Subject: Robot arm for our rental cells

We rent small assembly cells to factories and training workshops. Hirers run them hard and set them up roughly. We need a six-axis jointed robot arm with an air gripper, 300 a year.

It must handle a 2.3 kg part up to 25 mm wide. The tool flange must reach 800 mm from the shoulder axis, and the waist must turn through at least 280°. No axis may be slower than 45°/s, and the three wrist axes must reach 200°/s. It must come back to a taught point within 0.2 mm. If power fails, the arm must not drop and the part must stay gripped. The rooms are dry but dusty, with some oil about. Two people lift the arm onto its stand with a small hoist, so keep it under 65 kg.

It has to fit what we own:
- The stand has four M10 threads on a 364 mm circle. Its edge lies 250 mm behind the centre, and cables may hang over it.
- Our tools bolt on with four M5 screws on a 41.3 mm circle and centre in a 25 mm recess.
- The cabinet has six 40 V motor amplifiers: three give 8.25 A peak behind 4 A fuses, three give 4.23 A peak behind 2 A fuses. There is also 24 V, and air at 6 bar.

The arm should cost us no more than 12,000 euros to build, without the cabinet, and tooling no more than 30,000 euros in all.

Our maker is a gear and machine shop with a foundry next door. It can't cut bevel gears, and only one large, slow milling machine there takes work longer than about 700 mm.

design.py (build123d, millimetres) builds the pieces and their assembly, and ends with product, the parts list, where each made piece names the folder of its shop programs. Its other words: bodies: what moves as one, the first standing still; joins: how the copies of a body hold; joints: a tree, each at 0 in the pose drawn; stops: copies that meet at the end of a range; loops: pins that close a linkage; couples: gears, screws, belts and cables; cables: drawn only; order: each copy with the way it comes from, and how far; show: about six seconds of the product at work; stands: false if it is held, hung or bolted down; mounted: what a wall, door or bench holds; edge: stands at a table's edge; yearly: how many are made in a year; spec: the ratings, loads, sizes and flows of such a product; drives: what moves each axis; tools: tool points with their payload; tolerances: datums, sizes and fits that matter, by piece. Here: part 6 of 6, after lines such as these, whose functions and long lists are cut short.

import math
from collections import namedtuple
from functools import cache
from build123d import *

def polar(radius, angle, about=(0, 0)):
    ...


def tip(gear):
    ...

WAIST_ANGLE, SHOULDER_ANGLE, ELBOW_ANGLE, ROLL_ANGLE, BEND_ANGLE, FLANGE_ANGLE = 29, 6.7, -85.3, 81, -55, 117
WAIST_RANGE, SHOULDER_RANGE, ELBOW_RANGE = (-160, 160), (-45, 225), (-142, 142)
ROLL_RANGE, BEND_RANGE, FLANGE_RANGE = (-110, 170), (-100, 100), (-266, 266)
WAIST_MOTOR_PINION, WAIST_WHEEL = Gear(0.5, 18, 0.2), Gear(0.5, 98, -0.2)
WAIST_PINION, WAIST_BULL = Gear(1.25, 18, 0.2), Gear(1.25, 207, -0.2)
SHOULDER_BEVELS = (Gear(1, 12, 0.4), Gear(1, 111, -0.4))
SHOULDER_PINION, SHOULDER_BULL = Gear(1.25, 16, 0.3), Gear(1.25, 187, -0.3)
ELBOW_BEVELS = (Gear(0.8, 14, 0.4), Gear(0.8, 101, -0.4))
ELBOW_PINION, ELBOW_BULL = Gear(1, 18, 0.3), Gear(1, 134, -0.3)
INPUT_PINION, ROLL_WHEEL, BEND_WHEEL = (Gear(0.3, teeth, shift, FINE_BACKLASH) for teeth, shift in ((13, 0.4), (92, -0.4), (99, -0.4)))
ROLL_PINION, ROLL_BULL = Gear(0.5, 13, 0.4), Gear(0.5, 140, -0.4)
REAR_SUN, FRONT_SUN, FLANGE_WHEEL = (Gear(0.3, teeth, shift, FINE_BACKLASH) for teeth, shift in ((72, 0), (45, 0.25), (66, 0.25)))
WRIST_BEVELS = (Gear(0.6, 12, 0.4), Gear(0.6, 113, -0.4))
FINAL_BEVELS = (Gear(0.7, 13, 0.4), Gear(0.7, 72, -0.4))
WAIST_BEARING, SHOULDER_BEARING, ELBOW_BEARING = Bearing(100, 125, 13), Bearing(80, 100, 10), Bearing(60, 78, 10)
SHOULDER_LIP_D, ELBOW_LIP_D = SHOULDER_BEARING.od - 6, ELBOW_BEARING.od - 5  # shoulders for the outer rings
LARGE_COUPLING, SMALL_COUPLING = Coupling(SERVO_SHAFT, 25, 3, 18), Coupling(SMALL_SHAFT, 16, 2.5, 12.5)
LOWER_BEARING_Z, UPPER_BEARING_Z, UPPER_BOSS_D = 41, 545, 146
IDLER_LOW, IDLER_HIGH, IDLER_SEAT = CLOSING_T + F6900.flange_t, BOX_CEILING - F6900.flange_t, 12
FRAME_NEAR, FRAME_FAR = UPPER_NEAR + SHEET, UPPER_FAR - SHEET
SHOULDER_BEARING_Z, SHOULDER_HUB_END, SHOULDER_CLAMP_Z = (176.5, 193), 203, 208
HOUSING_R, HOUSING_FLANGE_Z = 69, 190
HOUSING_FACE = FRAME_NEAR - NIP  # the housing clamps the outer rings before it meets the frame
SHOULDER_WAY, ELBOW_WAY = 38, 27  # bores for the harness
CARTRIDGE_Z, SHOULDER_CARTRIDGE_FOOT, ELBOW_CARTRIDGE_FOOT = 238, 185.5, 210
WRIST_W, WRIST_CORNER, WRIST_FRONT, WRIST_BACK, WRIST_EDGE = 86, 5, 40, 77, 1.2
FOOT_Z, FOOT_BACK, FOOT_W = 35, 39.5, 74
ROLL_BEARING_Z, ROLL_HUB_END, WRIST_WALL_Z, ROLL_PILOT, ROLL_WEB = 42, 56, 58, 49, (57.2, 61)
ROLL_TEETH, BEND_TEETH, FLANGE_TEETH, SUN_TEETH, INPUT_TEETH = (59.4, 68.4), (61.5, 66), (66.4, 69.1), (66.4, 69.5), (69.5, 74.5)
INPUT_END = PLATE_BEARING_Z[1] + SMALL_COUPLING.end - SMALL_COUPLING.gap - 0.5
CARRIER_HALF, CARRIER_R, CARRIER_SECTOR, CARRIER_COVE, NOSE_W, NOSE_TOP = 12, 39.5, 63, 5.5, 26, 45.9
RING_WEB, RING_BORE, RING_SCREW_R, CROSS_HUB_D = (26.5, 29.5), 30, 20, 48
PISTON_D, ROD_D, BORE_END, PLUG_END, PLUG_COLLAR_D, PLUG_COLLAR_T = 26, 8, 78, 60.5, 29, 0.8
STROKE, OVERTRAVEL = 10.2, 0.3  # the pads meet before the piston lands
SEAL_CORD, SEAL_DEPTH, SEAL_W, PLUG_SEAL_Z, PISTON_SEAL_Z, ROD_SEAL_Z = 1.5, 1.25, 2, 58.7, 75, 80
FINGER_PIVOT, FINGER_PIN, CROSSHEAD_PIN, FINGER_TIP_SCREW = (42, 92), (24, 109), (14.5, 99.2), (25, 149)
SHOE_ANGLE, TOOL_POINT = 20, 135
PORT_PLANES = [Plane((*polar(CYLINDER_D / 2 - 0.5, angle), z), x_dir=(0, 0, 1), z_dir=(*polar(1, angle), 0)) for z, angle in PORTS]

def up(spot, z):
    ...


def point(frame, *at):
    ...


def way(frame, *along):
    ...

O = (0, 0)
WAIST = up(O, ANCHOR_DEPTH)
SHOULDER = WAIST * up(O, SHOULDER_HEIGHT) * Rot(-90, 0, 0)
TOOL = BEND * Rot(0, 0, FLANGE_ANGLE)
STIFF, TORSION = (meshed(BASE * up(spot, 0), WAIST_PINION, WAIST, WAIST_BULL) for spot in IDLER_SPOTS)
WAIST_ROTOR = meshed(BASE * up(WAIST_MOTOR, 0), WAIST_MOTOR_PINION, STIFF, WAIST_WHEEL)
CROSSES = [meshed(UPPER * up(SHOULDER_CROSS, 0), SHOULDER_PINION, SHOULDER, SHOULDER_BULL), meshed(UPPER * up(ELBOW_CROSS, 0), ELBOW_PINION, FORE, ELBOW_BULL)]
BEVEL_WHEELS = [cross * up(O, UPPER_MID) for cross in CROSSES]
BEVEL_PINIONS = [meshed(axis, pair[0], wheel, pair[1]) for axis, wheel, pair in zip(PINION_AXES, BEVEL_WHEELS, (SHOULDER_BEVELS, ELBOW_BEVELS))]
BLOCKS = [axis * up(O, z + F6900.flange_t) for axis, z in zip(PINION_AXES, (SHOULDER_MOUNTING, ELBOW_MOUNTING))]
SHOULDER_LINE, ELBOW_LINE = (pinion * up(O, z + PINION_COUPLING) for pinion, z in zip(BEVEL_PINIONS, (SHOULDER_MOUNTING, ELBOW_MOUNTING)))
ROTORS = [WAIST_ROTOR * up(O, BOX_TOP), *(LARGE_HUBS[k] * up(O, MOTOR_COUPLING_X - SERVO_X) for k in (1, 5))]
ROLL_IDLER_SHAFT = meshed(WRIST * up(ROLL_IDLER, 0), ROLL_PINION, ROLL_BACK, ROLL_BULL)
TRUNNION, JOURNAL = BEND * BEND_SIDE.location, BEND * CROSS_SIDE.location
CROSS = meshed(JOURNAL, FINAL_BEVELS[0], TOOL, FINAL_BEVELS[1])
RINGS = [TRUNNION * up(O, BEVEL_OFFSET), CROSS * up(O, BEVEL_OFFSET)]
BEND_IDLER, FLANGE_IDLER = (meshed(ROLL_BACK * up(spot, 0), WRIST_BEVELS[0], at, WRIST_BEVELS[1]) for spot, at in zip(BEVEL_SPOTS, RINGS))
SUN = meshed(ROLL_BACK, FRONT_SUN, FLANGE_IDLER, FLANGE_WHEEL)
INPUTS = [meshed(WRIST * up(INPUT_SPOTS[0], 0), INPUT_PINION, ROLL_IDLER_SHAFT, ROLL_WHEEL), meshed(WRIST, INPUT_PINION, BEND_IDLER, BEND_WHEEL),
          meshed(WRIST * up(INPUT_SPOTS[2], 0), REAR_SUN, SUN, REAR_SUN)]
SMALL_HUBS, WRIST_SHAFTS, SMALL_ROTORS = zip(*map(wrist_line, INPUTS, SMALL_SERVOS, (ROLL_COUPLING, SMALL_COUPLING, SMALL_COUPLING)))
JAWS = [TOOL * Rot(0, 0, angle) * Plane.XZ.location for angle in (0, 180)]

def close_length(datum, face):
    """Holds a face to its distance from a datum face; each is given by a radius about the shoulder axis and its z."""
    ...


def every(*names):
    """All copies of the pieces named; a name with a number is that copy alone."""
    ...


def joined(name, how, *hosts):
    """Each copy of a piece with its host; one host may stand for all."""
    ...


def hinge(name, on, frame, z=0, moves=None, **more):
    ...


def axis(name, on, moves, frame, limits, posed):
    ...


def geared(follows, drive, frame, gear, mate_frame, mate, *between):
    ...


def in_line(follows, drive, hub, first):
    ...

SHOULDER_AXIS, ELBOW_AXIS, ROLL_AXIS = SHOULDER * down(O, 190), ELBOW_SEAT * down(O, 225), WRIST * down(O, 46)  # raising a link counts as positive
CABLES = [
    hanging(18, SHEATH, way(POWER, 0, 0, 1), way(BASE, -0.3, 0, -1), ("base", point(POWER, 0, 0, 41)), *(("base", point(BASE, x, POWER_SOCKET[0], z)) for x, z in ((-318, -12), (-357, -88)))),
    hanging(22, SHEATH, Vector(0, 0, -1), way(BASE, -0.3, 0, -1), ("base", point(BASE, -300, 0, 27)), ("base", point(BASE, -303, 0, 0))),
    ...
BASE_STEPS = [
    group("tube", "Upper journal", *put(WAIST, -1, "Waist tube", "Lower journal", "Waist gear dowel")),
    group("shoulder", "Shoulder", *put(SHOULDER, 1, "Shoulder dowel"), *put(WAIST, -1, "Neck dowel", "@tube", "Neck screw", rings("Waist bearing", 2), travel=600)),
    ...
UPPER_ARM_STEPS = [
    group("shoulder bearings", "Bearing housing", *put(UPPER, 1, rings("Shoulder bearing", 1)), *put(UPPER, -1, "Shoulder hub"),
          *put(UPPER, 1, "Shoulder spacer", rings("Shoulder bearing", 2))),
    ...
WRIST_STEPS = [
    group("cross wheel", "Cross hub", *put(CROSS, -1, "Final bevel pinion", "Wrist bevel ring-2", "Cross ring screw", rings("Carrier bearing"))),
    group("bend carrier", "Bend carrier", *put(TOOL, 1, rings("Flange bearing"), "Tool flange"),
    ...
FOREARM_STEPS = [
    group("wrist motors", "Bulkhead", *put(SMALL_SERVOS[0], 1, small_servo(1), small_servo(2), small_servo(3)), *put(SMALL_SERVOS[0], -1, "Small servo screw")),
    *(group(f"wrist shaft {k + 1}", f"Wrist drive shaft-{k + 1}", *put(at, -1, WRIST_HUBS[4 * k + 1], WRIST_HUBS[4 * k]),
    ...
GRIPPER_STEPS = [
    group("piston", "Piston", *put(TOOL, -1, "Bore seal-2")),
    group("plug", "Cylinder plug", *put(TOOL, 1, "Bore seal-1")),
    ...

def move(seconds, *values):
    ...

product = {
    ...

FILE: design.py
    # All screws go in with thread-locker, and the air fittings with sealant; neither is listed as glue
    "joins": [
        *joined("Closing dowel", "press", "Column-1", "Column-1", "Gearbox-1", "Gearbox-1"),
        *joined("Power plug", "press", "Power socket-1"),
        *joined("Signal plug", "press", "Signal socket-1"),
        *joined("Waist motor plug", "press", "Motor socket-1"),
        *joined("Wheel pin", "press", "Stiff shaft-1"),
        *joined("Wheel pin", "press", "Waist wheel-1"),
        *joined("Bar pin", "press", "Torsion shaft-1"),
        *joined("Lever pin", "press", "Torsion bar-1"),
        *joined("Post bearing outer ring", "press", "Pinion post-1"),
        *joined("Idler foot bearing outer ring", "press", "Closing plate-1"),
        *joined("Idler foot bearing inner ring", "press", "Stiff shaft-1", "Torsion shaft-1"),
        *joined("Idler head bearing outer ring", "press", "Gearbox-1"),
        *joined("Idler head bearing inner ring", "press", "Stiff shaft-1", "Torsion shaft-1"),
        *joined("Waist gear dowel", "press", "Lower journal-1"),
        *joined("Lower journal", "weld", "Waist tube-1"),
        *joined("Upper journal", "weld", "Waist tube-1"),
        *joined("Waist bearing outer ring", "press", "Column-1"),
        *joined("Waist bearing inner ring", "press", "Lower journal-1", "Upper journal-1"),
        *joined("Neck dowel", "press", "Shoulder-1"),
        *joined("Name plate", "glue", "Shoulder cap-1"),
        *joined("Shoulder dowel", "press", "Shoulder-1"),
        *joined("Shoulder bush", "press", "Shoulder clamp ring-1"),
        *joined("Shoulder bearing outer ring", "press", "Bearing housing-1"),
        *joined("Shoulder bearing inner ring", "press", "Shoulder hub-1"),
        *joined("Shoulder buffer pin", "press", "Upper arm frame-1"),
        *joined("Elbow buffer pin", "press", "Upper arm frame-1"),
        *joined("Shoulder buffer", "press", "Shoulder buffer pin-1"),
        *joined("Stop buffer", "press", "Waist stop pin-1", "Waist stop pin-2"),
        *joined("Elbow buffer", "press", "Elbow buffer pin-1"),
        *joined("Motor plate dowel", "press", "Upper arm frame-1"),
        *joined("Large coupling hub", "clamp", "Shoulder bevel pinion-1", "Servo rotor-2", "Elbow bevel pinion-1", "Elbow drive shaft-1", "Elbow drive shaft-1", "Servo rotor-3"),
        *joined("Pinion bearing outer ring", "press", "Pinion block-1", "Pinion block-1", "Pinion block-2", "Pinion block-2"),
        *joined("Pinion bearing inner ring", "press", "Shoulder bevel pinion-1", "Shoulder bevel pinion-1", "Elbow bevel pinion-1", "Elbow bevel pinion-1"),
        *joined("Key", "press", "Shoulder cross shaft-1", "Elbow cross shaft-1"),
        *joined("Cross foot bearing outer ring", "press", "Shoulder cartridge-1", "Cartridge-1"),
        *joined("Cross foot bearing inner ring", "press", "Shoulder cross shaft-1", "Elbow cross shaft-1"),
        *joined("Cross bearing outer ring", "press", "Shoulder cartridge-1", "Cartridge-1"),
        *joined("Cross bearing inner ring", "press", "Shoulder cross shaft-1", "Elbow cross shaft-1"),
        *joined("Arm motor plug", "press", "Arm junction-1"),
        *joined("Power trunk plug", "press", "Arm junction-1"),
        *joined("Signal trunk plug", "press", "Arm junction-1"),
        *joined("Elbow bearing outer ring", "press", "Upper arm frame-1"),
        *joined("Elbow bearing inner ring", "press", "Elbow hub-1"),
        *joined("Elbow bush", "press", "Elbow clamp ring-1"),
        *joined("Elbow dowel", "press", "Forearm shell-1"),
        *joined("Cover lug", "weld", "Forearm cover-1"),
        *joined("Wrist motor plug", "press", "Forearm junction-1"),
        *joined("Sun circlip", "snap", "Rear sun-1"),
        *joined("Roll coupling hub", "clamp", "Roll input-1", "Wrist drive shaft-1", "Wrist drive shaft-1", "Small rotor-1"),
        *joined("Small coupling hub", "clamp", None, "Wrist drive shaft-2", "Wrist drive shaft-2", "Small rotor-2", "Flange input-1", "Wrist drive shaft-3", "Wrist drive shaft-3", "Small rotor-3"),
        *joined("Input plate dowel", "press", "Wrist base-1"),
        *joined("Input bearing outer ring", "press", "Input plate-1"),
        *joined("Input bearing inner ring", "press", "Roll input-1", "Roll input-1", "Flange input-1", "Flange input-1"),
        *joined("Sun bearing outer ring", "press", "Input plate-1"),
        *joined("Sun bearing inner ring", "press", "Rear sun-1"),
        *joined("Sleeve bearing outer ring", "glue", "Rear sun-1"),
        *joined("Sleeve bearing inner ring", "press", "Bend input-1"),
        *joined("Sleeve end bearing outer ring", "glue", "Rear sun-1"),
        *joined("Sleeve end bearing inner ring", "press", "Bend input-1"),
        *joined("Bend tip bearing outer ring", "press", "Roll hub-1"),
        *joined("Bracket dowel", "press", "Tip bracket-1"),
        *joined("Roll tip bearing outer ring", "press", "Tip bracket-1"),
        *joined("Roll wheel", "glue", "Roll shaft-1"),
        *joined("Roll pinion bearing outer ring", "press", "Front bush-1"),
        *joined("Roll shaft bearing outer ring", "press", "Rear bush-1"),
        *joined("Roll shaft bearing inner ring", "press", "Roll shaft-1"),
        *joined("Roll bearing outer ring", "press", "Wrist base-1"),
        *joined("Roll bearing inner ring", "press", "Roll hub-1"),
        *joined("Roll gear dowel", "press", "Roll hub-1"),
        *joined("Hub bearing outer ring", "press", "Roll hub-1"),
        *joined("Hub bearing inner ring", "press", "Wrist bevel pinion-1", "Wrist bevel pinion-2"),
        *joined("Needle bearing cup", "press", "Roll hub-1"),
        *joined("Bend wheel", "glue", "Wrist bevel pinion-1"),
        *joined("Flange wheel", "glue", "Wrist bevel pinion-2"),
        *joined("Cheek dowel", "press", "Roll hub-1"),
        *joined("Bend bearing outer ring", "press", "Bend cheek-1"),
        *joined("Bend bearing inner ring", "press", "Bend carrier-1"),
        *joined("Bend ring dowel", "press", "Bend carrier-1"),
        *joined("Cross hub", "press", "Final bevel pinion-1"),
        *joined("Carrier bearing outer ring", "press", "Wrist bevel ring-2"),
        *joined("Journal dowel", "press", "Bend carrier-1"),
        *joined("Cheek bearing outer ring", "press", "Cross cheek-1"),
        *joined("Cheek bearing inner ring", "press", "Final bevel pinion-1"),
        *joined("Final bevel wheel", "glue", "Tool flange-1"),
        *joined("Final wheel bearing outer ring", "press", "Bend carrier-1"),
        *joined("Final wheel bearing inner ring", "press", "Tool flange-1"),
        *joined("Flange bearing outer ring", "press", "Bend carrier-1"),
        *joined("Flange bearing inner ring", "press", "Tool flange-1"),
        *joined("Finger pad", "glue", "Pad shoe-1", "Pad shoe-2"),
        *joined("Finger pivot", "press", "Yoke-1"),
        *joined("Link pin", "press", "Link-1", "Link-1", "Link-3", "Link-3"),
        *joined("Link pin", "press", "Link-2", "Link-2", "Link-4", "Link-4"),
    ],
    "joints": [  # each axis has its full range; the controller keeps a folded arm's gripper off the base
        axis("waist", "base", "shoulder", WAIST * up(O, UPPER_BEARING_Z), WAIST_RANGE, WAIST_ANGLE),
        axis("shoulder", "shoulder", "upper arm", SHOULDER_AXIS, SHOULDER_RANGE, SHOULDER_ANGLE),
        axis("elbow", "upper arm", "forearm", ELBOW_AXIS, ELBOW_RANGE, ELBOW_ANGLE),
        axis("roll", "forearm", "roll housing", ROLL_AXIS, ROLL_RANGE, ROLL_ANGLE),
        axis("bend", "roll housing", "bend carrier", TRUNNION, BEND_RANGE, BEND_ANGLE),
        axis("flange", "bend carrier", "flange", TOOL * up(O, NOSE_TOP), FLANGE_RANGE, FLANGE_ANGLE),
        {"name": "grip", "type": "slide", "on": "flange", "moves": "piston", "at": point(TOOL, 0, 0, PISTON_SEAL_Z), "axis": way(TOOL, 0, 0, -1), "range": [0, STROKE]},
        *(hinge(f"{side} finger", "flange", at * up(FINGER_PIVOT, 0)) for side, at in zip(("right", "left"), JAWS)),
        *(hinge(f"{side} links", "piston", at * up(CROSSHEAD_PIN, 0)) for side, at in zip(("right", "left"), JAWS)),
        *(hinge(f"{side} shoe", f"{side} finger", at * up(FINGER_TIP_SCREW, 0), range=[-2, SHOE_ANGLE + 1], holds_by="load") for side, at in zip(("right", "left"), JAWS)),
        hinge("stiff shaft", "base", STIFF, IDLER_LOW),
        hinge("torsion shaft", "base", TORSION, IDLER_LOW),
        hinge("waist rotor", "base", ROTORS[0]),
        hinge("shoulder cross shaft", "upper arm", CROSSES[0], CARTRIDGE_Z),
        hinge("shoulder pinion", "upper arm", BLOCKS[0]),
        hinge("shoulder rotor", "upper arm", ROTORS[1]),
        hinge("elbow cross shaft", "upper arm", CROSSES[1], CARTRIDGE_Z),
        hinge("elbow pinion", "upper arm", BLOCKS[1]),
        hinge("elbow shaft", "upper arm", ELBOW_LINE),
        hinge("elbow rotor", "upper arm", ROTORS[2]),
        hinge("roll idler", "forearm", ROLL_IDLER_SHAFT, WRIST_WALL_Z),
        hinge("roll input", "forearm", INPUTS[0], WRIST_BACK),
        hinge("bend idler", "roll housing", BEND_IDLER, FOOT_Z),
        hinge("bend input", "roll housing", INPUTS[1], ROLL_HUB_END),
        hinge("bend coupling", "forearm", INPUTS[1], INPUT_END),
        hinge("final pinion", "bend carrier", CROSS, RING_WEB[0]),
        hinge("cross wheel", "roll housing", CROSS, RING_WEB[1]),
        hinge("flange idler", "roll housing", FLANGE_IDLER, FOOT_Z),
        hinge("front sun", "roll housing", SUN, INPUT_TEETH[0]),
        hinge("rear sun", "forearm", SUN, WRIST_BACK),
        hinge("flange input", "forearm", INPUTS[2], WRIST_BACK),
        *(hinge(f"{name} shaft", "forearm", at) for name, at in zip(("roll", "bend", "flange"), WRIST_SHAFTS)),
        *(hinge(f"{name} rotor", "forearm", at) for name, at in zip(("roll", "bend", "flange"), SMALL_ROTORS)),
    ],
    "loops": [
        *({"between": [f"{side} links", f"{side} finger"], "at": point(at, *FINGER_PIN, 0), "axis": way(at, 0, 0, 1)} for side, at in zip(("right", "left"), JAWS)),
        {"between": ["bend input", "bend coupling"], "at": point(INPUTS[1], SMALL_COUPLING.d / 2, 0, INPUT_END - 5), "axis": way(INPUTS[1], 0, 0, 1)},
        {"between": ["final pinion", "cross wheel"], "at": point(CROSS, tip(WRIST_BEVELS[1]) / 2, 0, RING_WEB[1]), "axis": way(CROSS, 0, 0, 1)},
        {"between": ["front sun", "rear sun"], "at": point(SUN, 1, 0, sum(SUN_TEETH) / 2), "axis": way(SUN, 0, 0, 1)},
    ],
    "couples": [
        geared("stiff shaft", "waist", STIFF, WAIST_PINION, WAIST, WAIST_BULL, "Stiff shaft", "Waist gear"),
        geared("torsion shaft", "waist", TORSION, WAIST_PINION, WAIST, WAIST_BULL, "Torsion shaft", "Waist gear"),
        geared("waist rotor", "stiff shaft", WAIST_ROTOR, WAIST_MOTOR_PINION, STIFF, WAIST_WHEEL, "Motor pinion", "Waist wheel-1"),  # it drives both wheels
        geared("shoulder cross shaft", "shoulder", CROSSES[0], SHOULDER_PINION, SHOULDER, SHOULDER_BULL, "Shoulder cross shaft", "Shoulder gear"),
        geared("shoulder pinion", "shoulder cross shaft", BEVEL_PINIONS[0], SHOULDER_BEVELS[0], BEVEL_WHEELS[0], SHOULDER_BEVELS[1], "Shoulder bevel pinion", "Shoulder bevel wheel"),
        in_line("shoulder rotor", "shoulder pinion", "Large coupling hub", 1),
        geared("elbow cross shaft", "elbow", CROSSES[1], ELBOW_PINION, ELBOW_AXIS, ELBOW_BULL, "Elbow cross shaft", "Elbow gear"),
        geared("elbow pinion", "elbow cross shaft", BEVEL_PINIONS[1], ELBOW_BEVELS[0], BEVEL_WHEELS[1], ELBOW_BEVELS[1], "Elbow bevel pinion", "Elbow bevel wheel"),
        in_line("elbow shaft", "elbow pinion", "Large coupling hub", 3),
        in_line("elbow rotor", "elbow shaft", "Large coupling hub", 5),
        geared("roll idler", "roll", ROLL_IDLER_SHAFT, ROLL_PINION, ROLL_AXIS, ROLL_BULL, "Roll shaft", "Roll gear"),
        geared("roll input", "roll idler", INPUTS[0], INPUT_PINION, ROLL_IDLER_SHAFT, ROLL_WHEEL, "Roll input", "Roll wheel"),
        in_line("roll shaft", "roll input", "Roll coupling hub", 1),
        in_line("roll rotor", "roll shaft", "Roll coupling hub", 3),
        geared("bend idler", "bend", BEND_IDLER, WRIST_BEVELS[0], RINGS[0], WRIST_BEVELS[1], "Wrist bevel pinion-1", "Wrist bevel ring-1"),
        geared("bend input", "bend idler", INPUTS[1], INPUT_PINION, BEND_IDLER, BEND_WHEEL, "Bend input", "Bend wheel"),
        in_line("bend shaft", "bend coupling", "Small coupling hub", 1),
        in_line("bend rotor", "bend shaft", "Small coupling hub", 3),
        geared("final pinion", "flange", CROSS, FINAL_BEVELS[0], TOOL, FINAL_BEVELS[1], "Final bevel pinion", "Final bevel wheel"),
        geared("flange idler", "cross wheel", FLANGE_IDLER, WRIST_BEVELS[0], RINGS[1], WRIST_BEVELS[1], "Wrist bevel pinion-2", "Wrist bevel ring-2"),
        geared("front sun", "flange idler", SUN, FRONT_SUN, FLANGE_IDLER, FLANGE_WHEEL, "Front sun", "Flange wheel"),
        geared("flange input", "rear sun", INPUTS[2], REAR_SUN, SUN, REAR_SUN, "Flange input", "Rear sun"),
        in_line("flange shaft", "flange input", "Small coupling hub", 5),
        in_line("flange rotor", "flange shaft", "Small coupling hub", 7),
    ],
    "stops": [{"joint": "grip", "at": 0, "between": ["Piston-1", "Gripper cylinder-1"]}, {"joint": "grip", "at": STROKE, "between": every("Finger pad")}],
    "drives": [  # rated at the fuse's current, peak at the amplifier's
        {"joint": "waist", "by": ["Servo stator-1", "Servo rotor-1"], "rated": 47, "peak": 98, "speed": 82, "brake": True},
        {"joint": "shoulder", "by": ["Servo stator-2", "Servo rotor-2"], "rated": 94, "peak": 194, "speed": 54, "brake": True},
        {"joint": "elbow", "by": ["Servo stator-3", "Servo rotor-3"], "rated": 43, "peak": 89, "speed": 122, "brake": True},
        {"joint": "roll", "by": ["Small stator-1", "Small rotor-1"], "rated": 11, "peak": 24, "speed": 228, "brake": True},
        {"joint": "bend", "by": ["Small stator-2", "Small rotor-2"], "rated": 9.5, "peak": 20, "speed": 241, "brake": True, "with": "roll"},
        {"joint": "flange", "by": ["Small stator-3", "Small rotor-3"], "rated": 10, "peak": 21, "speed": 228, "brake": True, "with": "bend"},  # and with roll
        {"joint": "grip", "by": ["Gripper cylinder-1", "Piston-1"], "rated": 288, "peak": 318, "speed": 60},  # closing and opening at 6 bar; 62 N at each pad, after the seals
    ],
    "tools": [{"on": "Tool flange-1", "at": point(TOOL, 0, 0, TOOL_POINT), "payload_kg": 2.3}],
    "tolerances": {
        "Upper arm frame": close_length((HOUSING_R - 2, FRAME_NEAR), (SHOULDER_LIP_D / 2 + 1, SHOULDER_HUB_END)),
        "Bearing housing": close_length((HOUSING_R - 2, HOUSING_FACE), (SHOULDER_LIP_D / 2 + 1, SHOULDER_BEARING_Z[0])),
        "Shoulder hub": close_length((SHOULDER_WAY / 2 + 2, SHOULDER_HUB_END), (SHOULDER_BEARING.bore / 2 + 1, SHOULDER_BEARING_Z[0])),
    },
    "cables": CABLES,
    "order": BASE_STEPS + UPPER_ARM_STEPS + WRIST_STEPS + FOREARM_STEPS + GRIPPER_STEPS,
    "show": [
        move(1.2, -50, -22, 30, -81, 74, -27, 0),
        move(0.4, -50, -22, 30, -81, 74, -27, STROKE),
        move(1.2, -20, 35, 45, -40, 100, -60, STROKE),
        move(1.8, 75, -15, 20, -81, 71, -117, STROKE),
        move(0.4, 75, -15, 20, -81, 71, -117, 0),
        move(1.6, 0, 0, 0, 0, 0, 0, 0),
    ],
    "spec": {
        "grams": 55100,
        "volts": 40,
        "mates": [["Tool flange-1", "PCD 41.3"]],
        "loads": [{"in": "Gripper cylinder-1", "bar": 6}],
        "flows": [{"of": "air", "bar": 6, "in": point(TOOL * port.location, 0, 0, 8), "out": point(TOOL, PISTON_D / 2 - 1.5, 0, room), "bore": 0.8}
                  for port, room in zip(PORT_PLANES, (PLUG_END + 1, BORE_END - 0.5))],
    },
    "stands": False,
    "mounted": every("Column", "Anchor bolt"),
    "edge": [*polar(1, 180 - WAIST_ANGLE), 250],  # the cables hang over the edge of the stand
}
